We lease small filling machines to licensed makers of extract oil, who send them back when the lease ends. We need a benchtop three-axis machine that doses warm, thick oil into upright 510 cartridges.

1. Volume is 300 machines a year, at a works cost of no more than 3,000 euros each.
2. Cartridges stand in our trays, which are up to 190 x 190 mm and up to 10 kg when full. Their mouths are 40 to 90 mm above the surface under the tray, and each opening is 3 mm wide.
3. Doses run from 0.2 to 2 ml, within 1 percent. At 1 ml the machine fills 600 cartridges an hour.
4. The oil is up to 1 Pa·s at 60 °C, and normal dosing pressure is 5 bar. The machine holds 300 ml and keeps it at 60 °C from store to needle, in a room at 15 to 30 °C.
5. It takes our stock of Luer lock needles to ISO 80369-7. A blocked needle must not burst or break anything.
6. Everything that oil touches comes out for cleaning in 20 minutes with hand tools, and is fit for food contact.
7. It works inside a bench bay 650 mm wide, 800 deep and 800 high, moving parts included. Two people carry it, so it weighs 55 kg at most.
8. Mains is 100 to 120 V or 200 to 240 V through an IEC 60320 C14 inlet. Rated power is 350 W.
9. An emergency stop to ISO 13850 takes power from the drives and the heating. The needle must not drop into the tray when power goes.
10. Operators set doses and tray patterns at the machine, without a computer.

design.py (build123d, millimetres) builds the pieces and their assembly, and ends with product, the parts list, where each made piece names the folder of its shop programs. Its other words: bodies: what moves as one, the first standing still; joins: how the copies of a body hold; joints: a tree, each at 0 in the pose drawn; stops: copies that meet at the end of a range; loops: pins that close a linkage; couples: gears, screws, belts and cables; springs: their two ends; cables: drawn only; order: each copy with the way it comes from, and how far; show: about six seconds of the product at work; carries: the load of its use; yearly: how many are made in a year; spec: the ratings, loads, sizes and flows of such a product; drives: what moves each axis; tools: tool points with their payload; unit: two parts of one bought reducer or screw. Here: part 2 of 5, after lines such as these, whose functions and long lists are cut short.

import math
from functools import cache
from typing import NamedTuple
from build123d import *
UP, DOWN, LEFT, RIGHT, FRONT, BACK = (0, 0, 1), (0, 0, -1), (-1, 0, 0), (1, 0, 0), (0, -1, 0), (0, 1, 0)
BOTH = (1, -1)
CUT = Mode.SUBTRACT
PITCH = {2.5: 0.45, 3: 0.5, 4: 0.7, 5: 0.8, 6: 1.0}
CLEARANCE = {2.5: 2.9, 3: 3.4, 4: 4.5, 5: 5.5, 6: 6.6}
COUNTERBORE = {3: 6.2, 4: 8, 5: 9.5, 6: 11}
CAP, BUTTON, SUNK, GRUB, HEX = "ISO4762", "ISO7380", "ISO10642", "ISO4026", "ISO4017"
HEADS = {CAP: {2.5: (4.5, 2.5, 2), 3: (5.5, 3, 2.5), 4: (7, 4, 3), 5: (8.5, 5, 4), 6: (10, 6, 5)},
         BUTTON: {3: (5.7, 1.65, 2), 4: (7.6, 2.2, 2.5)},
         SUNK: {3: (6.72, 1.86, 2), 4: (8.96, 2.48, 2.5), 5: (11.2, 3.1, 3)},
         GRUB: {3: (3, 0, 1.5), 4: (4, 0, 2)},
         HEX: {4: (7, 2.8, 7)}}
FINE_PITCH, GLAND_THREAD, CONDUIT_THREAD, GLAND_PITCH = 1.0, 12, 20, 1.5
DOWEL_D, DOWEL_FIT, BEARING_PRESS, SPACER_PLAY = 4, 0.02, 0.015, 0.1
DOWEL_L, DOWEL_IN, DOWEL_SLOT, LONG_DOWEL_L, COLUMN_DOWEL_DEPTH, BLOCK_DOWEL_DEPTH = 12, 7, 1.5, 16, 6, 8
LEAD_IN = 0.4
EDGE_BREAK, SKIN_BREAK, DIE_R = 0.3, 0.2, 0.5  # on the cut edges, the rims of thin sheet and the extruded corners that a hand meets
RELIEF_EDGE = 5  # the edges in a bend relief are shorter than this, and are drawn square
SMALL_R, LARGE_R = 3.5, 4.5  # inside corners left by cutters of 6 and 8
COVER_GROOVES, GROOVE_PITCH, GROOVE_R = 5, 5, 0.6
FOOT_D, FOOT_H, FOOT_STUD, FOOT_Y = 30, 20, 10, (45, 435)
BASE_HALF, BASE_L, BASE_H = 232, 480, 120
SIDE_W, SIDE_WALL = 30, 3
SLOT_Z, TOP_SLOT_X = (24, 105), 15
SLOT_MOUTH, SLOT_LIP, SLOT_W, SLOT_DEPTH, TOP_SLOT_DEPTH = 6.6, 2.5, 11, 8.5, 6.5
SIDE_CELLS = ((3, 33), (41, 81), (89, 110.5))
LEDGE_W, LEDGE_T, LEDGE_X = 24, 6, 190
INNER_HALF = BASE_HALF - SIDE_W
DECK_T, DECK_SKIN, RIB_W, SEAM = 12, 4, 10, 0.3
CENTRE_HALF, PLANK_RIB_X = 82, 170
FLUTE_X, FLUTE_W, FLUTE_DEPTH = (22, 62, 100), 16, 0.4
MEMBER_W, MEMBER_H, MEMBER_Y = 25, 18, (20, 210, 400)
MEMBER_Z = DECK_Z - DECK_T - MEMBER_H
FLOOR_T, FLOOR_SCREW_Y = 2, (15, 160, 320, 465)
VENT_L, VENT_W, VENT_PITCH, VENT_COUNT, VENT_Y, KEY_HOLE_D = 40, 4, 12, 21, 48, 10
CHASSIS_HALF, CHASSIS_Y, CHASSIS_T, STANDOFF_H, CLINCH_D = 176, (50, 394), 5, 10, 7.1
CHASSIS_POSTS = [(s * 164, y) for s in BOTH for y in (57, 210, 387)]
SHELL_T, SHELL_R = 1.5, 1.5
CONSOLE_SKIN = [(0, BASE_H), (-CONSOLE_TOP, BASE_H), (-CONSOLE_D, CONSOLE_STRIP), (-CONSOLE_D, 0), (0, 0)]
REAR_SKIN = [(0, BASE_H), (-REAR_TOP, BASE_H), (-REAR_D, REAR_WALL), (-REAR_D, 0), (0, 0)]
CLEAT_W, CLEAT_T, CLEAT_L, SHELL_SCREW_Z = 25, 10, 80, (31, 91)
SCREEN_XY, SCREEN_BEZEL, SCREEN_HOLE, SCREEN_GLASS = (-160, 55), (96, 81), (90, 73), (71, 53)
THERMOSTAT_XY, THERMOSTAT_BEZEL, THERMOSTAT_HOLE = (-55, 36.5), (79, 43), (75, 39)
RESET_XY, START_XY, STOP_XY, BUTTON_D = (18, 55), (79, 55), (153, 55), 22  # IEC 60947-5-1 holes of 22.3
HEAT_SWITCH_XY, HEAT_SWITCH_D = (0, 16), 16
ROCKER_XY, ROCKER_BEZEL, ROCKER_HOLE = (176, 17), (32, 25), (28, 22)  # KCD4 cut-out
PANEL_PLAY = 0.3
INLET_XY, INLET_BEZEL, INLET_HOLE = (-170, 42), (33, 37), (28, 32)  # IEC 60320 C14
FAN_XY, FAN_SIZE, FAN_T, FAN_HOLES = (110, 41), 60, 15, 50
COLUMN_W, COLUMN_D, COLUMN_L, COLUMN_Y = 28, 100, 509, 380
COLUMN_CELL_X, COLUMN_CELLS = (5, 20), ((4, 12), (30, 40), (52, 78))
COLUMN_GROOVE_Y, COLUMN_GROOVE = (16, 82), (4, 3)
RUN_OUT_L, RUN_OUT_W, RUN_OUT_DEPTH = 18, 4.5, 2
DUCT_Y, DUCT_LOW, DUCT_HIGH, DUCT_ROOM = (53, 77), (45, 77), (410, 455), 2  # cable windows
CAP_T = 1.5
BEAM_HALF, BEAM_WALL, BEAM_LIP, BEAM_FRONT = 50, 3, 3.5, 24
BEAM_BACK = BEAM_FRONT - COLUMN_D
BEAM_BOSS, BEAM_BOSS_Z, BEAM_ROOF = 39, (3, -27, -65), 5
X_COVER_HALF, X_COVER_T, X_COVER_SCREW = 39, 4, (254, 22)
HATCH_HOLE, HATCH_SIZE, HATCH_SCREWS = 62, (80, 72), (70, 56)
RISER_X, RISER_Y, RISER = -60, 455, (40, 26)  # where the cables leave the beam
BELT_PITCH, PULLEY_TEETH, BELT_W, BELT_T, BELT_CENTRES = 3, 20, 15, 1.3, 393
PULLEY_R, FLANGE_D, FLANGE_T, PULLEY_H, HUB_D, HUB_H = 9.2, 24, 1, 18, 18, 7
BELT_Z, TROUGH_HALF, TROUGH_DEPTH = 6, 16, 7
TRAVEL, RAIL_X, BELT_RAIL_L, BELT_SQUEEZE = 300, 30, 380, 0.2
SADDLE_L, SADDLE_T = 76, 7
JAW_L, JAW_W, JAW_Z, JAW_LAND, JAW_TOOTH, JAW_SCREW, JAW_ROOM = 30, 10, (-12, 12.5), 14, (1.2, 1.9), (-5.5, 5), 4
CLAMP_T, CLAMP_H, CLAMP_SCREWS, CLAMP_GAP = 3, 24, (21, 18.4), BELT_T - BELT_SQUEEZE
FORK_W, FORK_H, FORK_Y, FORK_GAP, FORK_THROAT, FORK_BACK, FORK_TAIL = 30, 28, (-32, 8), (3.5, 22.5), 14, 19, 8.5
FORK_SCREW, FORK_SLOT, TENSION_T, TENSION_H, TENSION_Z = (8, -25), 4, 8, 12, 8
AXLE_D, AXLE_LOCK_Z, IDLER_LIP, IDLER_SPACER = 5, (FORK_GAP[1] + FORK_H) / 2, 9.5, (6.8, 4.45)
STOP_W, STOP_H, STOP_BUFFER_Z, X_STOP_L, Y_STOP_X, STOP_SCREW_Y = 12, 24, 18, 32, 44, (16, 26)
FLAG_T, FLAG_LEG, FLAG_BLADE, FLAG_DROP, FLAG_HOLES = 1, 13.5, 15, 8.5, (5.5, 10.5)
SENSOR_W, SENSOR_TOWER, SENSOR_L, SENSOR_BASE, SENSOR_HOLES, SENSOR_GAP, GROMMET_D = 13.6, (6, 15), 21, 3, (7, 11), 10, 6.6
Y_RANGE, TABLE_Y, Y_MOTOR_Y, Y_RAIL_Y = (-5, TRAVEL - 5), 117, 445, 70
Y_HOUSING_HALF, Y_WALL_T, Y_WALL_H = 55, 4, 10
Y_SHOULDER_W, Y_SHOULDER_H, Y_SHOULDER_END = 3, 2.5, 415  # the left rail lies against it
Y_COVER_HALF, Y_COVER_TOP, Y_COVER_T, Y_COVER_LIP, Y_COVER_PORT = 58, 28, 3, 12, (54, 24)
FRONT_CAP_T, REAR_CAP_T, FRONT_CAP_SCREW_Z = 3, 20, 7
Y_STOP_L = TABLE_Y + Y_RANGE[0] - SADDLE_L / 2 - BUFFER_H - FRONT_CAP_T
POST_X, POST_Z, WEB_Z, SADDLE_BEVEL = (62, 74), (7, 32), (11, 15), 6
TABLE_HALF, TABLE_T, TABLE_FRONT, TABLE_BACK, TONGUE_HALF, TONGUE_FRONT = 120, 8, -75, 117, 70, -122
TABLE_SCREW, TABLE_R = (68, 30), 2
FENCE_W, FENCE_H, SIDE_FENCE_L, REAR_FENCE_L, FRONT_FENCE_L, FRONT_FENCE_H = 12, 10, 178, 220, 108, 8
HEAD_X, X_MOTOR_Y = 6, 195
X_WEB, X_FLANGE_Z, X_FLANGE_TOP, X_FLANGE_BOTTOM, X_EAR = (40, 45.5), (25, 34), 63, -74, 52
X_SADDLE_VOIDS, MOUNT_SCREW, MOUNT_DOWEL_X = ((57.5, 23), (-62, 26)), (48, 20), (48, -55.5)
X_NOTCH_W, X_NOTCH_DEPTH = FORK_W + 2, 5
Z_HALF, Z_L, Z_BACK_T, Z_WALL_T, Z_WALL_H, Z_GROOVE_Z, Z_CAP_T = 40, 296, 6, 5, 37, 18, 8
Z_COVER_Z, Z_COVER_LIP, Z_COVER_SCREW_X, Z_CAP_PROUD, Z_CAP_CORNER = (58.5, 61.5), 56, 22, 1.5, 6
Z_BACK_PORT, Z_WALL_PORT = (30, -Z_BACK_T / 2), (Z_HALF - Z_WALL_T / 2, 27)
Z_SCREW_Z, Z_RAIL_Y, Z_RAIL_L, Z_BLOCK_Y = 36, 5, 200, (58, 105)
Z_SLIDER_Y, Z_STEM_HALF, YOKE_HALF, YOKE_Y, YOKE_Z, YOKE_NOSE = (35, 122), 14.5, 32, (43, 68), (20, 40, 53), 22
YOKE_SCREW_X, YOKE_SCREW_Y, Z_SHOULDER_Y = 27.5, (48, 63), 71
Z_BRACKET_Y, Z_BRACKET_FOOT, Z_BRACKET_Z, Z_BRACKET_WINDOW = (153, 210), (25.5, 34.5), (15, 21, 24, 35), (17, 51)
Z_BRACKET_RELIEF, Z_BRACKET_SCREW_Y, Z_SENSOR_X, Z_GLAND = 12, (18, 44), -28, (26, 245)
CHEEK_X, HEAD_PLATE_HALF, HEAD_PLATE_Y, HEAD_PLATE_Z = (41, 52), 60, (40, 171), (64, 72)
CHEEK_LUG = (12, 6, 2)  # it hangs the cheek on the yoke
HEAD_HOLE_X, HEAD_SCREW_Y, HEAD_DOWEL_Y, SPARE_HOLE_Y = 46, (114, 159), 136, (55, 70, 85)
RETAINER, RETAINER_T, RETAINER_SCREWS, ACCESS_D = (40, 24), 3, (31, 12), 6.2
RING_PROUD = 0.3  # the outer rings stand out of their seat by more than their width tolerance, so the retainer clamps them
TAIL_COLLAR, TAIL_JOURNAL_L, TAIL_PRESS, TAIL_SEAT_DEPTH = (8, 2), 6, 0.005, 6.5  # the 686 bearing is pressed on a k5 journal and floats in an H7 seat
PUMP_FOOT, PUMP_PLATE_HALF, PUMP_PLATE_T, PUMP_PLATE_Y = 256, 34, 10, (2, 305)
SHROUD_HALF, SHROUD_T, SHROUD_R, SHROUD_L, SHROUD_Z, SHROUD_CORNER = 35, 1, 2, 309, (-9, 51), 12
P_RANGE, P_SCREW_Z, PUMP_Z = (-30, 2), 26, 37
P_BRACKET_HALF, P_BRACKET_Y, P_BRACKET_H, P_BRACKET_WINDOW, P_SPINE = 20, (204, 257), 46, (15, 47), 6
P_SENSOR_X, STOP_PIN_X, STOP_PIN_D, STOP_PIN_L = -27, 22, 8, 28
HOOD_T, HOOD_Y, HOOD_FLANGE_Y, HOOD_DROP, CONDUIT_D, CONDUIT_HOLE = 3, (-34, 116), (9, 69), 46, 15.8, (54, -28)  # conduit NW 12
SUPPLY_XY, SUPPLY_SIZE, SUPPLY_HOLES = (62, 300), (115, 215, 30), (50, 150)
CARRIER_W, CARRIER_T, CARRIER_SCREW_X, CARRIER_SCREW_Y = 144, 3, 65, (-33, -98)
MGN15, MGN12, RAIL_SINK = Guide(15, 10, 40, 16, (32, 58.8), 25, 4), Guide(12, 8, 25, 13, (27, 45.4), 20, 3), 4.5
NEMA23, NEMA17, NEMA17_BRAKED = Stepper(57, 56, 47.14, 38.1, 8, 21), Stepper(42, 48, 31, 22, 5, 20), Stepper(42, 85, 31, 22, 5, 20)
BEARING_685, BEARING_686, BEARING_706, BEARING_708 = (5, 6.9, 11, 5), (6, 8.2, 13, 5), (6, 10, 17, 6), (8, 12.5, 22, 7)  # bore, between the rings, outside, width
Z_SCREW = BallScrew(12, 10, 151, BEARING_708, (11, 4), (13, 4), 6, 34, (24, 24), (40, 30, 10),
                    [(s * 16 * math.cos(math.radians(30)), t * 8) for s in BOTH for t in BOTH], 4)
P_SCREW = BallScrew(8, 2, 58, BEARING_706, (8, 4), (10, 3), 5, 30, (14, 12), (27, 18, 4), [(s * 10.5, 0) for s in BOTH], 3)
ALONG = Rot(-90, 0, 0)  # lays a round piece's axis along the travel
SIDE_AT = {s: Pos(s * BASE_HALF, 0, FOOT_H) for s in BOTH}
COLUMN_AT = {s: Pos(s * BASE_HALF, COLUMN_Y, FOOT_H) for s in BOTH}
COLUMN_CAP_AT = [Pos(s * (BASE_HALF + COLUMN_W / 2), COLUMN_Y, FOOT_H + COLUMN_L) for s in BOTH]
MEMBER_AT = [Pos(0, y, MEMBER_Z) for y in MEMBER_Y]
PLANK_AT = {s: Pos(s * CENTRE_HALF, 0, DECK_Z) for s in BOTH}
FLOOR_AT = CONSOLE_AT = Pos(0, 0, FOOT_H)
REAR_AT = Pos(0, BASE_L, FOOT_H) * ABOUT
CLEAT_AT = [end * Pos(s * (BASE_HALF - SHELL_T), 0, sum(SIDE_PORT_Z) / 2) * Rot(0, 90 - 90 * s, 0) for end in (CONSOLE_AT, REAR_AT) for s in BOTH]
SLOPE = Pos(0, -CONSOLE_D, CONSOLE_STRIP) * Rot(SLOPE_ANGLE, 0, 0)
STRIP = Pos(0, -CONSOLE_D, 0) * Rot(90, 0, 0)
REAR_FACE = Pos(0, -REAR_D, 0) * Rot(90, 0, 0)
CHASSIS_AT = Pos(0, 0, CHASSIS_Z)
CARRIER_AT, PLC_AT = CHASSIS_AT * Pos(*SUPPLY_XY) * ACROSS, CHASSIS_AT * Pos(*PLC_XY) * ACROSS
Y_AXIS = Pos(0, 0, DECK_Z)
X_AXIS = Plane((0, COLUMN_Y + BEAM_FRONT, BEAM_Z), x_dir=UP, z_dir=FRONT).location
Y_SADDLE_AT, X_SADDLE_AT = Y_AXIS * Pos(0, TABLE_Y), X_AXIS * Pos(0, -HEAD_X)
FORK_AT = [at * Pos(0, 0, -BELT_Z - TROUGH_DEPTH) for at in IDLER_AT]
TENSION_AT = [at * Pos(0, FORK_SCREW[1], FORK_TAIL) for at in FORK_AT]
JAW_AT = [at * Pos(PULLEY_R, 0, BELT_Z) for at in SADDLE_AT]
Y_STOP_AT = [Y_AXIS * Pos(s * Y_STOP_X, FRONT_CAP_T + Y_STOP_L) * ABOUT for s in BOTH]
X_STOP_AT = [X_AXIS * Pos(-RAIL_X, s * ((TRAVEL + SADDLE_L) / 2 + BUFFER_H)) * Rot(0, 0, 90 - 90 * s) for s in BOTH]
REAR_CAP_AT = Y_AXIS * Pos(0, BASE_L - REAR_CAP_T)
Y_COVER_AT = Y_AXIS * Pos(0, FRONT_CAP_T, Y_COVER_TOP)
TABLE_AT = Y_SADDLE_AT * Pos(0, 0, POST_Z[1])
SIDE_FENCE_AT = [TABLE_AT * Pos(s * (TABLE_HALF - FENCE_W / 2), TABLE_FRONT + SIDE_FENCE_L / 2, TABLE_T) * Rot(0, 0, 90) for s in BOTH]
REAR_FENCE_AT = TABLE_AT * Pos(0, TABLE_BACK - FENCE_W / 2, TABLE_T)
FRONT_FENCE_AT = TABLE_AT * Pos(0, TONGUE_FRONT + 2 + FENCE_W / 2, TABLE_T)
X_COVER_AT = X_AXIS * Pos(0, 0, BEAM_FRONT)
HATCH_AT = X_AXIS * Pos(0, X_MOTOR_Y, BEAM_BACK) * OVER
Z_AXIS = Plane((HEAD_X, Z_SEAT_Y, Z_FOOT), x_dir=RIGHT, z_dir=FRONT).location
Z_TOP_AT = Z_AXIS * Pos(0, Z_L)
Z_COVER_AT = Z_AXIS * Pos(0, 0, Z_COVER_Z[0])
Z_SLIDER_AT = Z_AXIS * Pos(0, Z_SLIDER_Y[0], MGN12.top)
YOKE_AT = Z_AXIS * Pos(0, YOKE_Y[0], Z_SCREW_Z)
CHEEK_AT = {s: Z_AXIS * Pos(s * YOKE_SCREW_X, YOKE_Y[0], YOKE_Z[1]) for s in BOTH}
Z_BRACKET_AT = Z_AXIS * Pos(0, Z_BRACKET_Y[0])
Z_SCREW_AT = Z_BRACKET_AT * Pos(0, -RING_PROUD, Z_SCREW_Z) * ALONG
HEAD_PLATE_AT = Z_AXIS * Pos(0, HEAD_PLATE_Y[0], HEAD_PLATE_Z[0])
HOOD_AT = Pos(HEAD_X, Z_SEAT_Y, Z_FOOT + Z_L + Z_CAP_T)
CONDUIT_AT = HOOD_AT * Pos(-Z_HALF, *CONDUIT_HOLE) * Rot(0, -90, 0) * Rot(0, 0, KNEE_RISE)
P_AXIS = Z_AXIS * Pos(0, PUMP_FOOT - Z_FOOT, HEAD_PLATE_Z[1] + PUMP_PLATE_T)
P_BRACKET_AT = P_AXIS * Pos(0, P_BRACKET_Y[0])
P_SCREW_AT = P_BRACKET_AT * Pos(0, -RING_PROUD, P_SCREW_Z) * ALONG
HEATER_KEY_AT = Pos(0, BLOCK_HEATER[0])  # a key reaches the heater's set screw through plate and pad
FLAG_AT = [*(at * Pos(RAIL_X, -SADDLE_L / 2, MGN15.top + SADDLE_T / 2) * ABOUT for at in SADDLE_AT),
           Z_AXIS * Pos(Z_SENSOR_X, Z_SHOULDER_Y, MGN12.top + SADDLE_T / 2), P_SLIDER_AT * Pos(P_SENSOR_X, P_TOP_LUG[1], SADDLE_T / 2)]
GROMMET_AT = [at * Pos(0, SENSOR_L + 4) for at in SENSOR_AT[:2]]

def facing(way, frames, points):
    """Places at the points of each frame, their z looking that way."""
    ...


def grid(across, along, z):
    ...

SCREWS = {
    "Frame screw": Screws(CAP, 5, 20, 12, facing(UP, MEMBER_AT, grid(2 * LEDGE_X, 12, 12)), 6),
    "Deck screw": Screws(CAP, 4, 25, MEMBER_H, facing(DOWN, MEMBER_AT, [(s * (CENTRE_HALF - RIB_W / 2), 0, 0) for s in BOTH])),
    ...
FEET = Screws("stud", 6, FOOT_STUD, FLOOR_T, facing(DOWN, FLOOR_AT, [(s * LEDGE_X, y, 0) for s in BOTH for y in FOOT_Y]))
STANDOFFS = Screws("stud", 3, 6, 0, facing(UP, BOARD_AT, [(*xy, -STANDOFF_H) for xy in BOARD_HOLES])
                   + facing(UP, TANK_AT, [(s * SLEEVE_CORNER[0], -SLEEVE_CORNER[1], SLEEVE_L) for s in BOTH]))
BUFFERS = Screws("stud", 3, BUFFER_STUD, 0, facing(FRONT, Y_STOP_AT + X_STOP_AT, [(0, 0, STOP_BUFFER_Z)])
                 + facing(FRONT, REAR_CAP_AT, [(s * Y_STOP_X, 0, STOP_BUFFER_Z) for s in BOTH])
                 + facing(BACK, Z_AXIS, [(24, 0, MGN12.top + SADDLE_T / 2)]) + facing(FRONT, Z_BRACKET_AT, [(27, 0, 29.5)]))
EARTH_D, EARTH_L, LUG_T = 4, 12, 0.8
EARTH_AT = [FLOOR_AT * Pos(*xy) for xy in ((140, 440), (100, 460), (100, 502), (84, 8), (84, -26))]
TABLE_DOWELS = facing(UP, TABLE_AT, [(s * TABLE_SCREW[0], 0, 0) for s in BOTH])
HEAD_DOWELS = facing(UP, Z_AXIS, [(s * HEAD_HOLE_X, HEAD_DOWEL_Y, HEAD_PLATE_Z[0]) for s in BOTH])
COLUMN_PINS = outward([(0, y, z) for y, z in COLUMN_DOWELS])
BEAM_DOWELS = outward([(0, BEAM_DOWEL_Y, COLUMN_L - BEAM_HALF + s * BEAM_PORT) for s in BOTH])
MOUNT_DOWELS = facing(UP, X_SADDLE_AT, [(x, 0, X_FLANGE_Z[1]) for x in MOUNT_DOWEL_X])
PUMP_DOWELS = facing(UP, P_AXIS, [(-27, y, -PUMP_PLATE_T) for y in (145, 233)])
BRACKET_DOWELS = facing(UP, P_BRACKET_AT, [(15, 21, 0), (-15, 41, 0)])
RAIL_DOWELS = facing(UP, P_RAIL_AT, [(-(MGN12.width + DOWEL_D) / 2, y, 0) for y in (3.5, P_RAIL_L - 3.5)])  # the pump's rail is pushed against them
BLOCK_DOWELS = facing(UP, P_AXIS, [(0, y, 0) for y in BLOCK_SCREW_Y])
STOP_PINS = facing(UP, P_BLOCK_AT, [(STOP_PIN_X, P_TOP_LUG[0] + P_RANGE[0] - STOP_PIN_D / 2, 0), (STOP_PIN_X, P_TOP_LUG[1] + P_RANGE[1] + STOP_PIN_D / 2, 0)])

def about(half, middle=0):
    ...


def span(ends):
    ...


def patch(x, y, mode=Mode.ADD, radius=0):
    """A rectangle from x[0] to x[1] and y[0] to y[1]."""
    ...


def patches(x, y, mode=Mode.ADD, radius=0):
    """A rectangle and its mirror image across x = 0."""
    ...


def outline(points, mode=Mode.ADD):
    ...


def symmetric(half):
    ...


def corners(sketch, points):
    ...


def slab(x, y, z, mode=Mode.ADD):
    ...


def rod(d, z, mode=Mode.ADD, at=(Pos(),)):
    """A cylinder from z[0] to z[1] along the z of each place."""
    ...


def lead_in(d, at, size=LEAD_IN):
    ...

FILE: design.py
def break_rims(*faces):
    chamfer([edge for face in faces for edge in face.edges()], EDGE_BREAK)


def break_skins(part, *faces, but=()):
    """Breaks the cut edge of a bent sheet, round each skin that runs on from these faces over the bends."""
    skins = list(faces)
    for face in skins:
        skins += [other for other in part.faces() if other not in skins
                  and any(edge in other.edges() and face.normal_at(edge @ 0.5).get_angle(other.normal_at(edge @ 0.5)) < 1 for edge in face.edges())]
    edges = [edge for face in skins for edge in face.outer_wire().edges() if edge not in but]
    chamfer([edge for edge in edges if edges.count(edge) == 1 and edge.length > RELIEF_EDGE], SKIN_BREAK)


def entering(part, origin, places, depth=0.0):
    """Those of the machine's places whose axis, that deep, lies on the part; in the part's own frame."""
    box = part.part.bounding_box()
    local = [origin.inverse() * place for place in places]
    return [p for p in local if all(lo - 0.01 <= v <= hi + 0.01 for lo, v, hi in zip(box.min, (p * Pos(0, 0, -depth)).position, box.max))]


def tap(at, size, depth, blind=True):
    """A thread at its major diameter; under a blind one the tap drill goes on for three pitches."""
    rod(size, (-depth, 0), CUT, at)
    if blind:
        rod(size - PITCH[size], (-depth - 3 * PITCH[size], 0), CUT, at)


def tapped_for(part, origin, screws, through=None):
    """The threads that a set of screws goes into: blind, or through a wall of that thickness."""
    screws = SCREWS.get(screws) if isinstance(screws, str) else screws
    mouths = [p * Pos(0, 0, -screws.grip) for p in entering(part, origin, screws.seats, screws.grip + 1)]
    tap(mouths, screws.size, through or math.ceil(screws.length - screws.grip + 1.4 * PITCH[screws.size]), blind=not through)


def drilled_for(part, origin, screws, depth=0.5):
    """The clearance holes of a set of screws, with their counterbores or countersinks."""
    screws = SCREWS.get(screws) if isinstance(screws, str) else screws
    seats, d = entering(part, origin, screws.seats, depth), CLEARANCE[screws.size]
    rod(d, (-screws.grip, 0), CUT, seats)
    if screws.sink:
        rod(COUNTERBORE[screws.size], (0, screws.sink), CUT, seats)
    if screws.kind == SUNK:
        lead_in(d, seats, (HEADS[SUNK][screws.size][0] - d) / 2)


def reamed_for(part, origin, dowels, depth=DOWEL_IN + 2):
    """The holes that dowels are pressed into."""
    rod(DOWEL_D - DOWEL_FIT, (-depth, 0), CUT, entering(part, origin, dowels))


def located_by(part, origin, dowels, depth):
    """A hole for the first of two dowels, and for the second a slot that points to the first."""
    first, second = entering(part, origin, dowels, -depth / 2)
    rod(DOWEL_D + DOWEL_FIT, (0, depth), CUT, [first])
    with BuildSketch(Plane(second.position, x_dir=first.position - second.position, z_dir=second.z_axis.direction)) as slot:
        SlotCenterToCenter(DOWEL_SLOT, DOWEL_D + DOWEL_FIT)
    extrude(slot.sketch, amount=depth, mode=CUT)


def inside_of(skin, t):
    """The line that runs t to the left of a line of straights."""
    ways = [(Vector(*b) - Vector(*a)).normalized() for a, b in zip(skin, skin[1:])]
    normals = [Vector(-w.Y, w.X) for w in (ways[0], *ways, ways[-1])]
    return [Vector(*p) + (m + n) * (t / (1 + m.dot(n))) for p, m, n in zip(skin, normals, normals[1:])]


def folded(plane, skin, t, radius):
    """The section of a bent sheet, from its outer skin, which turns left at each bend."""
    inner = inside_of(skin, t)
    with BuildSketch(plane) as section:
        with BuildLine():
            FilletPolyline(*skin, radius=radius + t)
            FilletPolyline(*inner, radius=radius)
            Line(skin[0], inner[0])
            Line(skin[-1], inner[-1])
        make_face()
    return section.sketch


def mirrored(piece):
    with BuildPart() as part:
        add(piece)
        mirror(about=Plane.YZ, mode=Mode.REPLACE)
    return part.part


# Base
@cache
def make_right_side():
    with BuildPart() as part:
        with BuildSketch(Plane.XZ):
            patch((-SIDE_W, 0), (0, BASE_H))
            for top in (FLOOR_T + LEDGE_T, MEMBER_Z - FOOT_H):
                patch((-SIDE_W - LEDGE_W, -SIDE_W), (top - LEDGE_T, top))
            for cell, wall in zip(SIDE_CELLS, (SLOT_DEPTH + SIDE_WALL, SIDE_WALL, SLOT_DEPTH + SIDE_WALL)):
                patch((SIDE_WALL - SIDE_W, -wall), cell, CUT, 1)
            patch((-SLOT_DEPTH, -SIDE_WALL), (SIDE_WALL, SLOT_Z[0] - SLOT_W / 2 - SIDE_WALL), CUT, 1)
            for z in SLOT_Z:
                patch((-SLOT_LIP, 0), about(SLOT_MOUTH / 2, z), CUT)
                patch((-SLOT_DEPTH, -SLOT_LIP), about(SLOT_W / 2, z), CUT)
            patch(about(SLOT_MOUTH / 2, -TOP_SLOT_X), (BASE_H - SLOT_LIP, BASE_H), CUT)
            patch(about(SLOT_W / 2, -TOP_SLOT_X), (BASE_H - TOP_SLOT_DEPTH, BASE_H - SLOT_LIP), CUT)
        extrude(amount=BASE_L, dir=BACK)
        with BuildSketch(Plane.YZ):
            with Locations((COLUMN_Y + sum(DUCT_Y) / 2, sum(DUCT_LOW) / 2)):
                RectangleRounded(span(DUCT_Y) + 2 * DUCT_ROOM, span(DUCT_LOW) + 2 * DUCT_ROOM, LARGE_R)
        extrude(amount=-SIDE_W, mode=CUT)
        for screws in ("Frame screw", "Floor screw", FEET):
            tapped_for(part, SIDE_AT[1], screws, through=LEDGE_T)
        tapped_for(part, SIDE_AT[1], "Cleat screw")
        reamed_for(part, SIDE_AT[1], COLUMN_PINS)
    return part.part


def make_left_side():
    return mirrored(make_right_side())


def make_cross_member():
    with BuildPart() as part:
        slab(about(INNER_HALF), about(MEMBER_W / 2), (0, MEMBER_H))
        for screws in ("Frame screw", "Deck screw", "Plank screw"):
            drilled_for(part, MEMBER_AT[0], screws)
    return part.part


@cache
def make_right_plank():
    width = INNER_HALF - CENTRE_HALF - SEAM
    with BuildPart() as part:
        with BuildSketch(Plane.XZ):
            patch((SEAM, width), (-DECK_SKIN, 0))
            for rib in ((SEAM, RIB_W), about(RIB_W / 2, PLANK_RIB_X - CENTRE_HALF), (width - DECK_SKIN, width)):
                patch(rib, (-DECK_T, 0))
            for x in FLUTE_X:
                with Locations((x, 0)):
                    outline(symmetric([(FLUTE_W / 2, 0), (FLUTE_W / 2 - 1, -FLUTE_DEPTH)]), CUT)
        extrude(amount=BASE_L, dir=BACK)
        tapped_for(part, PLANK_AT[1], "Plank screw")
    return part.part


def make_left_plank():
    return mirrored(make_right_plank())


def make_floor():
    with BuildPart() as part:
        with BuildSketch():
            patch(about(INNER_HALF - 0.5), (0.5, BASE_L - 0.5), radius=2)
            with Locations((0, VENT_Y)), GridLocations(VENT_PITCH, 0, VENT_COUNT, 1):
                SlotOverall(VENT_L, VENT_W, rotation=90, mode=CUT)
            with Locations(*((seat.position.X, seat.position.Y) for seat in SCREWS["Plank screw"].seats)):
                Circle(KEY_HOLE_D / 2, mode=CUT)  # lets a straight driver through to the planks' screws
        extrude(amount=FLOOR_T)
        chamfer(part.edges().group_by(Axis.Z)[0], EDGE_BREAK)
        for screws in ("Floor screw", FEET):
            drilled_for(part, FLOOR_AT, screws)
        rod(CLINCH_D, (0, FLOOR_T), CUT, [Pos(*xy) for xy in CHASSIS_POSTS])
        rod(EARTH_D, (0, FLOOR_T), CUT, entering(part, FLOOR_AT, EARTH_AT))
    return part.part


def make_chassis_plate():
    with BuildPart() as part:
        with BuildSketch():
            patch(about(CHASSIS_HALF), CHASSIS_Y, radius=4)
        extrude(amount=-CHASSIS_T)
        drilled_for(part, CHASSIS_AT, "Chassis screw")
        rod(KEY_HOLE_D, (0, CHASSIS_T), CUT, entering(part, CHASSIS_AT, SCREWS["Supply screw"].seats))  # room for the heads
        for screws in ("Carrier screw", "Driver screw", "Relay screw", "DIN rail screw", STANDOFFS):
            tapped_for(part, CHASSIS_AT, screws, through=CHASSIS_T)
    return part.part


def make_supply_carrier():
    """Unscrewed from above, it slides out at the rear with the supply."""
    with BuildPart() as part:
        with BuildSketch():
            RectangleRounded(CARRIER_W, SUPPLY_SIZE[1], 4)
        extrude(amount=CARRIER_T)
        for screws in ("Supply screw", "Carrier screw"):
            drilled_for(part, CARRIER_AT, screws)
    return part.part


def make_cleat():
    with BuildPart() as part:
        slab((-CLEAT_W, 0), (-CLEAT_T, 0), about(CLEAT_L / 2))
        drilled_for(part, CLEAT_AT[0], "Cleat screw")
        tapped_for(part, CLEAT_AT[0], "Shell screw")
    return part.part


def make_console(brushed=True):
    with BuildPart() as part:
        extrude(folded(Plane.YZ, CONSOLE_SKIN, SHELL_T, SHELL_R), amount=BASE_HALF, both=True)
        with BuildSketch(SLOPE):
            for xy, hole in ((SCREEN_XY, SCREEN_HOLE), (THERMOSTAT_XY, THERMOSTAT_HOLE)):
                with Locations(xy):
                    Rectangle(*hole)
            with Locations(RESET_XY, START_XY, STOP_XY):
                Circle((BUTTON_D + PANEL_PLAY) / 2)
        extrude(amount=-SHELL_T, mode=CUT)
        with BuildSketch(STRIP):
            with Locations(HEAT_SWITCH_XY):
                Circle((HEAT_SWITCH_D + PANEL_PLAY) / 2)
            with Locations(ROCKER_XY):
                Rectangle(*ROCKER_HOLE)
        extrude(amount=-SHELL_T, mode=CUT)
        rod(EARTH_D, (0, SHELL_T), CUT, entering(part, CONSOLE_AT, EARTH_AT))
        if brushed:
            break_skins(part, part.faces().sort_by(Axis.Z)[0])
    return part.part


def make_rear_cover(brushed=True):
    with BuildPart() as part:
        extrude(folded(Plane.YZ, REAR_SKIN, SHELL_T, SHELL_R), amount=BASE_HALF, both=True)
        with BuildSketch(REAR_FACE):
            with Locations(INLET_XY):
                Rectangle(*INLET_HOLE)
            for k in range(-3, 4):
                rise = k * (VENT_W + 3)
                with Locations((FAN_XY[0], FAN_XY[1] + rise)):
                    SlotOverall(round(2 * math.sqrt((FAN_SIZE / 2 - 3) ** 2 - rise**2)), VENT_W)
        extrude(amount=-SHELL_T, mode=CUT)
        drilled_for(part, REAR_AT, "Fan screw")
        rod(EARTH_D, (0, SHELL_T), CUT, entering(part, REAR_AT, EARTH_AT))
        if brushed:
            break_skins(part, part.faces().sort_by(Axis.Z)[0])
            openings = part.faces().sort_by(Axis.Y)[0].inner_wires()
            chamfer([edge for vent in openings if abs(vent.bounding_box().center().X - FAN_XY[0]) < VENT_W for edge in vent.edges()], SKIN_BREAK)
    return part.part


def shell_cheek(skin):
    """The end plate that is welded into a bent shell."""
    inner = inside_of(skin, SHELL_T)
    with BuildPart() as part:
        with BuildSketch(Plane.YZ):
            with BuildLine():
                FilletPolyline(*inner, radius=SHELL_R)
                Line(inner[0], inner[-1])
            make_face()
            with Locations(*((-CLEAT_T / 2, z) for z in SHELL_SCREW_Z)):
                Circle(CLEARANCE[4] / 2, mode=CUT)
        extrude(amount=SHELL_T / 2, both=True)
    return part.part


def make_console_cheek():
    return shell_cheek(CONSOLE_SKIN)


def make_rear_cheek():
    return shell_cheek(REAR_SKIN)


# Y axis and table
def belt_axis_holes(part, axis, motor_y, wall):
    """What the Y housing and the beam both take: motor, fork, rails, stops and home switch."""
    pilot = facing(DOWN, Pos(), [(0, motor_y, -DECK_T)])
    rod(NEMA23.pilot + 0.1, (-DECK_T, 0), CUT, pilot)  # NEMA 23
    lead_in(NEMA23.pilot + 0.1, pilot)
    tapped_for(part, axis, "Belt motor screw", through=DECK_T)
    tapped_for(part, axis, "Fork screw", through=DECK_T - TROUGH_DEPTH)
    tapped_for(part, axis, "Stop screw", through=wall)
    for screws in ("Rail screw", "Sensor screw"):
        tapped_for(part, axis, screws)
    rod(GROMMET_D, (-DECK_T, 0), CUT, entering(part, axis, GROMMET_AT))


def make_y_housing():
    shoulder = about(Y_SHOULDER_W / 2, (MGN15.width + Y_SHOULDER_W) / 2 - RAIL_X)
    with BuildPart() as part:
        with BuildSketch(Plane.XZ):
            patch(about(CENTRE_HALF), (-DECK_SKIN, 0))
            patch(about(Y_HOUSING_HALF), (-TROUGH_DEPTH, 0))
            patch(about(RAIL_X + MGN15.width / 2), (-DECK_T, 0))
            patches((CENTRE_HALF - RIB_W, CENTRE_HALF), (-DECK_T, 0))
            patches((Y_HOUSING_HALF - Y_WALL_T, Y_HOUSING_HALF), (0, Y_WALL_H))
            patch(about(TROUGH_HALF), (-TROUGH_DEPTH, 0), CUT)
        extrude(amount=BASE_L, dir=BACK)
        for cap in ((0, FRONT_CAP_T), (BASE_L - REAR_CAP_T, BASE_L)):
            slab(about(CENTRE_HALF), cap, (0, Y_WALL_H), CUT)
        slab(shoulder, (FRONT_CAP_T, Y_SHOULDER_END), (0, Y_SHOULDER_H))
        belt_axis_holes(part, Y_AXIS, Y_MOTOR_Y, TROUGH_DEPTH)
        for screws in ("Deck screw", "Rear cap screw"):
            tapped_for(part, Y_AXIS, screws)
    return part.part


def make_y_cover():
    with BuildPart() as part:
        with BuildSketch(Plane.XZ) as section:
            patch(about(Y_COVER_HALF), (-Y_COVER_T, 0))
            patches((Y_COVER_HALF - Y_COVER_T, Y_COVER_HALF), (-Y_COVER_LIP, 0))
            patches((Y_COVER_PORT[0] - 3, Y_COVER_HALF), (Y_COVER_PORT[1] - 3 - Y_COVER_TOP, 0))
            fillet(corners(section, symmetric([(Y_COVER_HALF, 0)])), 1)
            with GridLocations(GROOVE_PITCH, 0, COVER_GROOVES, 1):
                Circle(GROOVE_R, mode=CUT)
        extrude(amount=BASE_L - 2 * FRONT_CAP_T, dir=BACK)
        tapped_for(part, Y_COVER_AT, "Y cover screw")
    return part.part


def make_front_cap():
    with BuildPart() as part:
        with BuildSketch(Plane.XZ):
            patch(about(Y_COVER_HALF), (0, Y_COVER_TOP), radius=1)
        extrude(amount=FRONT_CAP_T, dir=BACK)
        for screws in ("Front cap screw", "Y cover screw"):
            drilled_for(part, Y_AXIS, screws)
    return part.part


def make_rear_cap():
    plug = REAR_CAP_T - FRONT_CAP_T
    with BuildPart() as part:
        with BuildSketch(Plane.XZ):
            outline(symmetric([(Y_HOUSING_HALF - 0.5, 0), (Y_HOUSING_HALF - 0.5, STOP_H - 8), (Y_STOP_X + 4, STOP_H)]))
        extrude(amount=plug, dir=BACK)
        slab(about(Y_COVER_HALF), (plug, REAR_CAP_T), (0, Y_COVER_TOP))
        for screws in ("Rear cap screw", "Y cover screw"):
            drilled_for(part, REAR_CAP_AT, screws)
        tapped_for(part, REAR_CAP_AT, BUFFERS)
    return part.part


def saddle_fittings(part, origin):
    """The pocket that comes down over the belt clamp, and the holes for blocks, belt clamp and flag."""
    with BuildSketch(Plane.XY.offset(MGN15.top)) as pocket:
        patch((PULLEY_R - JAW_W - JAW_ROOM, PULLEY_R + CLAMP_GAP + CLAMP_T + LEAD_IN), about(JAW_L / 2 + JAW_ROOM), radius=SMALL_R)
    extrude(pocket.sketch, amount=BELT_Z + JAW_Z[1] - MGN15.top, mode=CUT)
    for screws in ("Saddle screw", "Belt clamp screw"):
        drilled_for(part, origin, screws)
    tapped_for(part, origin, "Flag screw")


def make_y_saddle():
    under, over, inner, outer = MGN15.top, MGN15.top + SADDLE_T, RAIL_X + MGN15.block[0] / 2 + 1, Y_HOUSING_HALF - 1.5
    with BuildPart() as part:
        with BuildSketch(Plane.XZ):
            outline(symmetric([(inner, under), (inner, WEB_Z[0]), (POST_X[0], WEB_Z[0]), (POST_X[0], WEB_Z[1]), (outer, WEB_Z[1]), (outer, over - SADDLE_BEVEL), (outer - SADDLE_BEVEL, over)]))
            patches(POST_X, POST_Z)
        extrude(amount=SADDLE_L / 2, both=True)
        saddle_fittings(part, Y_SADDLE_AT)
        tapped_for(part, Y_SADDLE_AT, "Table screw")
        reamed_for(part, Y_SADDLE_AT, TABLE_DOWELS)
    return part.part


def make_table():
    with BuildPart() as part:
        with BuildSketch() as plan:
            outline(symmetric([(TONGUE_HALF, TONGUE_FRONT), (TONGUE_HALF, TABLE_FRONT), (TABLE_HALF, TABLE_FRONT), (TABLE_HALF, TABLE_BACK)]))
            fillet(corners(plan, symmetric([(TONGUE_HALF, TABLE_FRONT)])), LARGE_R)
            fillet(corners(plan, symmetric([(TONGUE_HALF, TONGUE_FRONT), (TABLE_HALF, TABLE_FRONT), (TABLE_HALF, TABLE_BACK)])), TABLE_R)
        extrude(amount=TABLE_T)
        break_rims(*part.faces().filter_by(Axis.Z))
        drilled_for(part, TABLE_AT, "Table screw")
        for screws in ("Fence screw", "Front fence screw"):
            tapped_for(part, TABLE_AT, screws, through=TABLE_T)
        located_by(part, TABLE_AT, TABLE_DOWELS, TABLE_T)
    return part.part


def fence(length, height, origin, screws):
    with BuildPart() as part:
        with BuildSketch():
            RectangleRounded(length, FENCE_W, TABLE_R)
        extrude(amount=height)
        drilled_for(part, origin, screws)
    return part.part


def make_side_fence():
    return fence(SIDE_FENCE_L, FENCE_H, SIDE_FENCE_AT[0], "Fence screw")


def make_rear_fence():
    return fence(REAR_FENCE_L, FENCE_H, REAR_FENCE_AT, "Fence screw")


def make_front_fence():
    return fence(FRONT_FENCE_L, FRONT_FENCE_H, FRONT_FENCE_AT, "Front fence screw")


# Pieces that both belt drives use
def make_belt_clamp():
    """The toothed jaw; four screws draw the plate against the belt's back."""
    depth, width = JAW_TOOTH
    with BuildPart() as part:
        with BuildSketch():
            patch((-JAW_W, 0), about(JAW_L / 2))
            with GridLocations(0, BELT_PITCH, 1, JAW_L // BELT_PITCH + 1):
                Rectangle(2 * depth, width, mode=CUT)  # takes an HTD 3M tooth
        extrude(amount=JAW_LAND / 2, both=True)
        slab((-JAW_W, -depth), about(JAW_L / 2), JAW_Z)
        drilled_for(part, JAW_AT[0], "Clamp plate screw")
        tapped_for(part, JAW_AT[0], "Belt clamp screw")
    return part.part


def make_clamp_plate():
    with BuildPart() as part:
        with BuildSketch(Plane.YZ.offset(CLAMP_GAP)):
            RectangleRounded(JAW_L, CLAMP_H, 1)
        extrude(amount=CLAMP_T)
        tapped_for(part, JAW_AT[0], "Clamp plate screw", through=CLAMP_T)
    return part.part


def make_idler_fork():
    with BuildPart() as part:
        with BuildSketch(Plane.YZ):
            patch(FORK_Y, (0, FORK_TAIL))
            patch((-FORK_BACK, FORK_Y[1]), (0, FORK_H))
            patch((-FORK_THROAT, FORK_Y[1]), FORK_GAP, CUT)
        extrude(amount=FORK_W / 2, both=True)
        with BuildSketch(), Locations(*symmetric([FORK_SCREW])):
            SlotCenterToCenter(FORK_SLOT, CLEARANCE[4], rotation=90)
        extrude(amount=FORK_TAIL, mode=CUT)
        rod(AXLE_D + DOWEL_FIT, (0, FORK_H), CUT)
        tap(facing(BACK, Pos(), [(0, FORK_Y[1], AXLE_LOCK_Z)]), 3, FORK_Y[1], blind=False)
        tapped_for(part, FORK_AT[0], "Tension bolt", through=FORK_BACK - FORK_THROAT)
    return part.part


def make_tension_block():
    """It stands on the fork's two screws; its bolt draws the fork back until they are tightened."""
    with BuildPart() as part:
        slab(about(FORK_W / 2), about(TENSION_T / 2), (0, TENSION_H))
        for screws in ("Fork screw", "Tension bolt"):
            drilled_for(part, TENSION_AT[0], screws)
    return part.part


def spacer(bore, d, length):
    with BuildPart() as part:
        rod(d, (0, length))
        rod(bore + SPACER_PLAY, (0, length), CUT)
    return part.part


def make_idler_spacer():
    return spacer(AXLE_D, *IDLER_SPACER)


def stop_bar(length, origin, *tapped):
    with BuildPart() as part:
        slab(about(STOP_W / 2), (0, length), (0, STOP_H))
        drilled_for(part, origin, "Stop screw")
        for screws in tapped:
            tapped_for(part, origin, screws)
    return part.part

def make_y_stop_bar():
    return stop_bar(Y_STOP_L, Y_STOP_AT[0], BUFFERS, "Front cap screw")


def make_x_stop_block():
    return stop_bar(X_STOP_L, X_STOP_AT[0], BUFFERS)


def make_home_flag():
    with BuildPart() as part:
        extrude(folded(Plane.XY, [(-FLAG_T / 2, FLAG_BLADE), (-FLAG_T / 2, 0), (FLAG_LEG, 0)], FLAG_T, FLAG_T), amount=SADDLE_T / 2, both=True)
        slab(about(FLAG_T / 2), (4, FLAG_BLADE), (-FLAG_DROP, 0))
        drilled_for(part, FLAG_AT[0], "Flag screw")
    return part.part


# Bridge and X axis
@cache
def make_right_column():
    with BuildPart() as part:
        with BuildSketch() as section:
            patch((0, COLUMN_W), (0, COLUMN_D), radius=1)
            for cell in COLUMN_CELLS:
                patch(COLUMN_CELL_X, cell, CUT, 1)
            for y in COLUMN_GROOVE_Y:
                patch((0, COLUMN_GROOVE[1]), about(COLUMN_GROOVE[0] / 2, y), CUT)
                fillet(corners(section, [(0, lip) for lip in about(COLUMN_GROOVE[0] / 2, y)]), DIE_R)
        extrude(amount=COLUMN_L)
        break_rims(*part.faces().filter_by(Axis.Z))
        with BuildSketch(Plane.YZ):
            for window in (DUCT_LOW, DUCT_HIGH):
                patch(DUCT_Y, window, radius=LARGE_R)
        extrude(amount=COLUMN_CELL_X[0], mode=CUT)
        with BuildSketch(Plane.XZ), Locations(*((0, COLUMN_L - BEAM_HALF + s * (X_COVER_HALF + RUN_OUT_W / 2)) for s in BOTH)):
            SlotOverall(2 * RUN_OUT_L, RUN_OUT_W)  # the beam's two slots run out in the column
        extrude(amount=RUN_OUT_DEPTH, dir=BACK, mode=CUT)
        for screws in ("Column bolt", "Beam bolt"):
            drilled_for(part, COLUMN_AT[1], screws)
        chamfer([edge for mouth in part.faces().sort_by(Axis.X)[-1].inner_wires() for edge in mouth.edges()], EDGE_BREAK)
        for screws in ("Column cap screw", "X cover screw"):
            tapped_for(part, COLUMN_AT[1], screws)
        for dowels in (COLUMN_PINS, BEAM_DOWELS):
            located_by(part, COLUMN_AT[1], dowels, COLUMN_DOWEL_DEPTH)
        rod(DOWEL_D + DOWEL_FIT, (0, COLUMN_W), CUT, entering(part, COLUMN_AT[1], COLUMN_PINS))
    return part.part


def make_left_column():
    return mirrored(make_right_column())


def make_column_cap():
    with BuildPart() as part:
        with BuildSketch():
            patch(about(COLUMN_W / 2), (0, COLUMN_D), radius=1)
        extrude(amount=CAP_T)
        drilled_for(part, COLUMN_CAP_AT[0], "Column cap screw")
    return part.part


def make_beam():
    inside = BEAM_HALF - BEAM_WALL
    with BuildPart() as part:
        with BuildSketch(Plane.XZ) as section:
            patch(about(BEAM_HALF), (BEAM_BACK, BEAM_FRONT), radius=1)
            outline(symmetric([(BEAM_HALF - BEAM_LIP, BEAM_FRONT), (BEAM_HALF - BEAM_LIP, MGN15.top + 2), (inside, MGN15.top + 2), (inside, BEAM_BOSS_Z[0]),
                               (BEAM_BOSS, BEAM_BOSS_Z[0]), (BEAM_BOSS, 0), (TROUGH_HALF, 0), (TROUGH_HALF, -TROUGH_DEPTH)]), CUT)
            patch((-BEAM_BOSS, -RAIL_X - MGN15.width / 2), (0, BEAM_BOSS_Z[0]))  # the lower rail lies against this shoulder
            patch(about(BEAM_BOSS), (BEAM_BACK + BEAM_WALL, -DECK_T), CUT, 1)
            patch((-inside, BEAM_HALF - BEAM_ROOF), BEAM_BOSS_Z[1:], CUT, 1)
            fillet(corners(section, symmetric([(BEAM_HALF - BEAM_LIP, BEAM_FRONT)])), DIE_R)
        extrude(amount=BASE_HALF, both=True)
        with BuildSketch(Plane.XY.offset(BEAM_BACK)):
            patch(about(HATCH_HOLE / 2), about(HATCH_HOLE / 2, X_MOTOR_Y), radius=LARGE_R)
        extrude(amount=BEAM_WALL, mode=CUT)
        with BuildSketch(Plane.YZ.offset(BEAM_HALF)):
            patch(about(RISER[0] / 2, -RISER_X), about(RISER[1] / 2, COLUMN_Y + BEAM_FRONT - RISER_Y), radius=LARGE_R)
        extrude(amount=-BEAM_ROOF, mode=CUT)
        belt_axis_holes(part, X_AXIS, X_MOTOR_Y, DECK_T)
        tapped_for(part, X_AXIS, "Beam bolt")
        reamed_for(part, X_AXIS, BEAM_DOWELS)
        tapped_for(part, X_AXIS, "Hatch screw", through=BEAM_WALL)
        tapped_for(part, X_AXIS, "Fixed anchor screw", through=BEAM_ROOF)
    return part.part


def make_x_cover():
    with BuildPart() as part:
        with BuildSketch(Plane.XZ) as section:
            outline(symmetric([(X_COVER_HALF, 0), (X_COVER_HALF, X_COVER_T / 2), (X_COVER_HALF - 10, X_COVER_T)]))
            fillet(corners(section, symmetric([(X_COVER_HALF, 0), (X_COVER_HALF, X_COVER_T / 2)])), DIE_R)
            with Locations((0, X_COVER_T)), GridLocations(GROOVE_PITCH, 0, COVER_GROOVES, 1):
                Circle(GROOVE_R, mode=CUT)
        extrude(amount=BASE_HALF + COLUMN_W, both=True)
        break_rims(*part.faces().filter_by(Axis.Y))
        drilled_for(part, X_COVER_AT, "X cover screw")
    return part.part


def make_motor_hatch():
    with BuildPart() as part:
        with BuildSketch():
            RectangleRounded(*HATCH_SIZE, 3)
        extrude(amount=CAP_T)
        drilled_for(part, HATCH_AT, "Hatch screw")
    return part.part


def make_x_saddle():
    over, outer_screw = MGN15.top + SADDLE_T, RAIL_X + MGN15.holes / 2
    with BuildPart() as part:
        with BuildSketch(Plane.XZ):
            patch(about(X_WEB[1]), (MGN15.top, over))
            patches(X_WEB, (MGN15.top, X_FLANGE_Z[1]))
            for s, edge in zip(BOTH, (X_FLANGE_TOP, X_FLANGE_BOTTOM)):
                patch((s * X_WEB[0], edge), X_FLANGE_Z)
                patch((s * X_EAR, edge), (MGN15.top, X_FLANGE_Z[1]))
            with Locations(*X_SADDLE_VOIDS):
                RectangleRounded(5, 6, 0.5, mode=CUT)
        extrude(amount=SADDLE_L / 2, both=True)
        with BuildSketch(Plane.XY.offset(over)), GridLocations(0, MGN15.holes, 1, 2):
            SlotCenterToCenter(2 * X_WEB[1], 2 * SMALL_R)  # lets the outer block screws through the webs
        extrude(amount=X_FLANGE_Z[1] - over, mode=CUT)
        with BuildSketch(Plane.XY.offset(over)), GridLocations(outer_screw + X_WEB[1], MGN15.holes, 2, 2):
            SlotCenterToCenter(X_WEB[1] - outer_screw, 2 * SMALL_R)  # their seats are open to the side
        extrude(amount=-SCREWS["Saddle screw"].sink, mode=CUT)
        with BuildSketch(Plane.XY.offset(MGN15.top)):
            patch(about(X_NOTCH_W / 2), about(X_NOTCH_DEPTH, -SADDLE_L / 2), radius=SMALL_R)  # clears the idler fork while the buffer gives
        extrude(amount=SADDLE_T, mode=CUT)
        saddle_fittings(part, X_SADDLE_AT)
        tapped_for(part, X_SADDLE_AT, "Z housing screw", through=span(X_FLANGE_Z))
        reamed_for(part, X_SADDLE_AT, MOUNT_DOWELS)
    return part.part


# Z axis
def make_z_housing():
    with BuildPart() as part:
        with BuildSketch(Plane.XZ) as section:
            patch(about(Z_HALF), (-Z_BACK_T, Z_WALL_H))
            chamfer(corners(section, symmetric([(Z_HALF, Z_WALL_H)])), 1.5)
            patch(about(Z_HALF - Z_WALL_T), (0, Z_WALL_H), CUT)
            with Locations(*symmetric([(Z_HALF, Z_GROOVE_Z)])):
                Circle(0.8, mode=CUT)
        extrude(amount=Z_L, dir=BACK)
        drilled_for(part, Z_AXIS, "Z housing screw")
        located_by(part, Z_AXIS, MOUNT_DOWELS, Z_BACK_T)
        for screws in ("Z rail screw", "Z bracket screw", "Sensor screw"):
            tapped_for(part, Z_AXIS, screws, through=Z_BACK_T)
        for screws in ("Lower cap screw", "Upper cap screw"):
            tapped_for(part, Z_AXIS, screws)
        rod(GLAND_THREAD, (-Z_BACK_T, 0), CUT, [Pos(*Z_GLAND)])  # M12 x 1.5
    return part.part


Z_CAP_OUTLINE = symmetric([(Z_HALF + Z_CAP_PROUD, -Z_BACK_T - Z_CAP_PROUD), (Z_HALF + Z_CAP_PROUD, Z_COVER_Z[0] - Z_CAP_CORNER), (Z_HALF + Z_CAP_PROUD - Z_CAP_CORNER, Z_COVER_Z[0])])


def open_seats(face, depth):
    """The seats of a cap's two outer screws run out at its sides."""
    with BuildSketch(Plane.XZ.offset(-face)) as seats, Locations(*symmetric([(Z_HALF, Z_WALL_PORT[1])])):
        SlotCenterToCenter(Z_WALL_T, 2 * SMALL_R)
    extrude(seats.sketch, amount=depth, both=True, mode=CUT)


def make_lower_cap():
    seat = facing(BACK, Pos(), [(0, 0, Z_SCREW_Z)])
    with BuildPart() as part:
        with BuildSketch(Plane.XZ):
            outline(Z_CAP_OUTLINE)
        extrude(amount=Z_CAP_T, dir=FRONT)
        rod(BEARING_686[2], (-TAIL_SEAT_DEPTH, 0), CUT, seat)
        rod(BEARING_686[2] - 2, (-Z_CAP_T, 0), CUT, seat)
        lead_in(BEARING_686[2], seat)
        drilled_for(part, Z_AXIS, "Lower cap screw")
        open_seats(-Z_CAP_T, SCREWS["Lower cap screw"].sink)
        tapped_for(part, Z_AXIS, "Z cover screw")
        tapped_for(part, Z_AXIS, BUFFERS, through=Z_CAP_T)
    return part.part


def make_upper_cap():
    with BuildPart() as part:
        with BuildSketch(Plane.XZ):
            outline(Z_CAP_OUTLINE)
        extrude(amount=Z_CAP_T, dir=BACK)
        drilled_for(part, Z_TOP_AT, "Upper cap screw")
        open_seats(Z_CAP_T, SCREWS["Upper cap screw"].sink)
        tapped_for(part, Z_TOP_AT, "Z cover screw")
        tapped_for(part, Z_TOP_AT, "Chain bracket screw", through=Z_CAP_T)
    return part.part


def make_z_cover():
    t, lip = span(Z_COVER_Z), Z_COVER_LIP - Z_COVER_Z[0]
    with BuildPart() as part:
        with BuildSketch(Plane.XZ.offset(Z_CAP_T)) as section:
            outline(symmetric([(Z_HALF - 4, 0), (Z_HALF - 4 - lip, lip), (Z_HALF, lip), (Z_HALF, t)]))
            fillet(corners(section, symmetric([(Z_HALF, t)])), 2)
            fillet(corners(section, symmetric([(Z_HALF, lip)])), DIE_R)
            with Locations((0, t)), GridLocations(GROOVE_PITCH, 0, COVER_GROOVES, 1):
                Circle(GROOVE_R, mode=CUT)
        extrude(amount=Z_L + 2 * Z_CAP_T, dir=BACK)
        break_rims(*part.faces().filter_by(Axis.Y))
        drilled_for(part, Z_COVER_AT, "Z cover screw")
    return part.part


def make_z_slider():
    shoulder = Z_SHOULDER_Y - Z_SLIDER_Y[0]
    with BuildPart() as part:
        with BuildSketch():
            patch(about(YOKE_HALF), (0, shoulder))
            patch(about(Z_STEM_HALF), (0, span(Z_SLIDER_Y)))
            with Locations(*symmetric([(Z_STEM_HALF, shoulder + SMALL_R)])):
                Circle(SMALL_R, mode=CUT)  # relief, so that the flag lies flat on the shoulder
        extrude(amount=SADDLE_T)
        drilled_for(part, Z_SLIDER_AT, "Z slider screw")
        tapped_for(part, Z_SLIDER_AT, "Yoke screw", through=SADDLE_T)
        tapped_for(part, Z_SLIDER_AT, "Flag screw")
    return part.part


def make_z_yoke():
    foot, shoulder, nose = (z - Z_SCREW_Z for z in YOKE_Z)
    mouth = facing(FRONT, Pos(), [(0, 0, 0)])
    with BuildPart() as part:
        with BuildSketch(Plane.XZ):
            outline(symmetric([(YOKE_HALF, foot), (YOKE_HALF, shoulder), (YOKE_NOSE, shoulder), (YOKE_NOSE, nose)]))
            Circle(Z_SCREW.nut[0] / 2 + 0.1, mode=CUT)
        extrude(amount=span(YOKE_Y), dir=BACK)
        lead_in(Z_SCREW.nut[0] + 0.2, mouth)
        rod(CLEARANCE[4], (-SCREWS["Yoke screw"].grip, 0), CUT, entering(part, YOKE_AT, SCREWS["Yoke screw"].seats))
        tapped_for(part, YOKE_AT, "Z nut screw")
    return part.part


@cache
def make_right_cheek():
    """The yoke's nose sets it across and square, and its lug sets it in height."""
    nose, edge, face = YOKE_NOSE - YOKE_SCREW_X, CHEEK_X[1] - YOKE_SCREW_X, HEAD_PLATE_Z[0] - YOKE_Z[1]
    with BuildPart() as part:
        with BuildSketch(Plane.XZ):
            patch((nose, edge), (0, YOKE_Z[2] - YOKE_Z[1]))
            patch((CHEEK_X[0] - YOKE_SCREW_X, edge), (0, face))
        extrude(amount=HEAD_PLATE_Y[1] - YOKE_Y[0], dir=BACK)
        slab((nose, nose + CHEEK_LUG[0]), (span(YOKE_Y), span(YOKE_Y) + CHEEK_LUG[1]), (-CHEEK_LUG[2], 0))
        drilled_for(part, CHEEK_AT[1], "Yoke screw")
        tapped_for(part, CHEEK_AT[1], "Head plate screw")
        reamed_for(part, CHEEK_AT[1], HEAD_DOWELS)
    return part.part


def make_left_cheek():
    return mirrored(make_right_cheek())


def drive_bores(part, origin, screw, height, length, lug):
    """A drive bracket's bearing seat, motor pilot (NEMA 17) and the holes for both."""
    below, above = facing(FRONT, Pos(), [(0, 0, height)]), facing(BACK, Pos(), [(0, length, height)])
    outside, width = screw.bearing[2:]
    rod(outside, (RING_PROUD - 2 * width, 0), CUT, below)
    rod(outside - 3, (-lug, 0), CUT, below)
    lead_in(outside, below)
    rod(NEMA17.pilot + 0.1, (-SCREWS["Motor screw"].grip, 0), CUT, above)
    lead_in(NEMA17.pilot + 0.1, above)
    tapped_for(part, origin, "Retainer screw")
    drilled_for(part, origin, "Motor screw")


def make_z_bracket():
    length, half = span(Z_BRACKET_Y), NEMA17.frame / 2
    plate, keel, arch, bridge = Z_BRACKET_Z
    with BuildPart() as part:
        with BuildSketch(Plane.XZ):
            patch(about(Z_BRACKET_FOOT[1]), (0, bridge))
            patch(about(half), (0, Z_SCREW_Z + half))
            patch(about(Z_BRACKET_FOOT[0]), (0, plate), CUT)
        extrude(amount=length, dir=BACK)
        with BuildSketch():
            patch(about(Z_BRACKET_FOOT[0]), (-LARGE_R, Z_BRACKET_WINDOW[1]), radius=LARGE_R)
            patch(about(Z_BRACKET_FOOT[1]), (0, Z_BRACKET_RELIEF))
        extrude(amount=arch, mode=CUT)
        slab(about(11), (0, Z_BRACKET_WINDOW[0]), (keel, arch))
        with BuildSketch():
            patch(about(MOUNT_SCREW[1] + ACCESS_D / 2), Z_BRACKET_WINDOW, radius=LARGE_R)  # lets a key through to the housing's screws
        extrude(amount=bridge, mode=CUT)
        slab(about(half), Z_BRACKET_WINDOW, (bridge, Z_SCREW_Z + half), CUT)
        drive_bores(part, Z_BRACKET_AT, Z_SCREW, Z_SCREW_Z, length, Z_BRACKET_WINDOW[0])
        rod(ACCESS_D, (-Z_BRACKET_WINDOW[0], 0), CUT, facing(FRONT, Pos(), [(s * NEMA17.holes / 2, 0, Z_SCREW_Z + NEMA17.holes / 2) for s in BOTH]))
        drilled_for(part, Z_BRACKET_AT, "Z bracket screw")
        tapped_for(part, Z_BRACKET_AT, BUFFERS)
    return part.part


def retainer(screw, origin):
    with BuildPart() as part:
        with BuildSketch():
            RectangleRounded(*RETAINER, 2)
            Circle((screw.bearing[2] - 3) / 2, mode=CUT)
        extrude(amount=-RETAINER_T)
        drilled_for(part, origin, "Retainer screw")
    return part.part


def make_z_retainer():
    return retainer(Z_SCREW, Z_SCREW_AT)


def make_pump_retainer():
    return retainer(P_SCREW, P_SCREW_AT)


def make_z_spacer():
    return spacer(Z_SCREW.bearing[0], *Z_SCREW.spacer)


def make_pump_spacer():
    return spacer(P_SCREW.bearing[0], *P_SCREW.spacer)


def make_head_plate():
    t = span(HEAD_PLATE_Z)
    with BuildPart() as part:
        with BuildSketch():
            patch(about(HEAD_PLATE_HALF), (0, span(HEAD_PLATE_Y)), radius=3)
        extrude(amount=t)
        drilled_for(part, HEAD_PLATE_AT, "Head plate screw")
        tapped_for(part, HEAD_PLATE_AT, "Pump plate screw", through=t)
        tap([Pos(s * HEAD_HOLE_X, y - HEAD_PLATE_Y[0], t) for s in BOTH for y in SPARE_HOLE_Y], 4, t, blind=False)
        located_by(part, HEAD_PLATE_AT, HEAD_DOWELS, t)
        reamed_for(part, HEAD_PLATE_AT, PUMP_DOWELS, t)
    return part.part


def make_chain_bracket():
    skin = symmetric([(Z_HALF, HOOD_T - HOOD_DROP), (Z_HALF, HOOD_T)])
    with BuildPart() as part:
        with BuildSketch():
            patch(about(Z_HALF - 2 * HOOD_T), HOOD_Y, radius=3)
        extrude(amount=HOOD_T)
        extrude(folded(Plane.XZ.offset(-HOOD_FLANGE_Y[0]), skin, HOOD_T, HOOD_T), amount=span(HOOD_FLANGE_Y), dir=BACK)
        drilled_for(part, HOOD_AT, "Chain bracket screw")
        for screws in ("Moving anchor screw", "Terminal screw"):
            tapped_for(part, HOOD_AT, screws, through=HOOD_T)
        rod(CONDUIT_THREAD + PANEL_PLAY, (-HOOD_T, 0), CUT, entering(part, HOOD_AT, [CONDUIT_AT]))  # M20 conduit gland
    return part.part


# Pump
def make_pump_plate():
    low, high = PUMP_PLATE_Y
    with BuildPart() as part:
        with BuildSketch():
            outline(symmetric([(PUMP_PLATE_HALF - SHROUD_CORNER, low), (PUMP_PLATE_HALF, low + SHROUD_CORNER), (PUMP_PLATE_HALF, high)]))
        extrude(amount=-PUMP_PLATE_T)
        for screws in ("Pump plate screw", "Pump bracket screw", "Heat block screw"):
            drilled_for(part, P_AXIS, screws)
        for screws in ("Pump rail screw", "Sensor screw"):
            tapped_for(part, P_AXIS, screws, through=PUMP_PLATE_T)
        tapped_for(part, P_AXIS, "Shroud screw")
        rod(STOP_PIN_D - DOWEL_FIT, (-PUMP_PLATE_T, 0), CUT, entering(part, P_AXIS, STOP_PINS))
        reamed_for(part, P_AXIS, BRACKET_DOWELS + RAIL_DOWELS + BLOCK_DOWELS, PUMP_PLATE_T)
        located_by(part, P_AXIS, PUMP_DOWELS, PUMP_PLATE_T)
        rod(CLEARANCE[3], (-PUMP_PLATE_T, 0), CUT, [HEATER_KEY_AT])
    return part.part


def make_pump_bracket():
    length = span(P_BRACKET_Y)
    with BuildPart() as part:
        with BuildSketch(Plane.YZ):
            patch((0, length), (0, P_BRACKET_H))
            patch(P_BRACKET_WINDOW, (P_SPINE, P_BRACKET_H), CUT)
        extrude(amount=P_BRACKET_HALF, both=True)
        drive_bores(part, P_BRACKET_AT, P_SCREW, P_SCREW_Z, length, P_BRACKET_WINDOW[0])
        rod(ACCESS_D, (-P_BRACKET_WINDOW[0], 0), CUT, facing(DOWN, Pos(0, 0, P_SCREW_Z) * ALONG, grid(NEMA17.holes, NEMA17.holes, 0)))
        tapped_for(part, P_BRACKET_AT, "Pump bracket screw", through=P_SPINE)
        located_by(part, P_BRACKET_AT, BRACKET_DOWELS, P_SPINE)
    return part.part
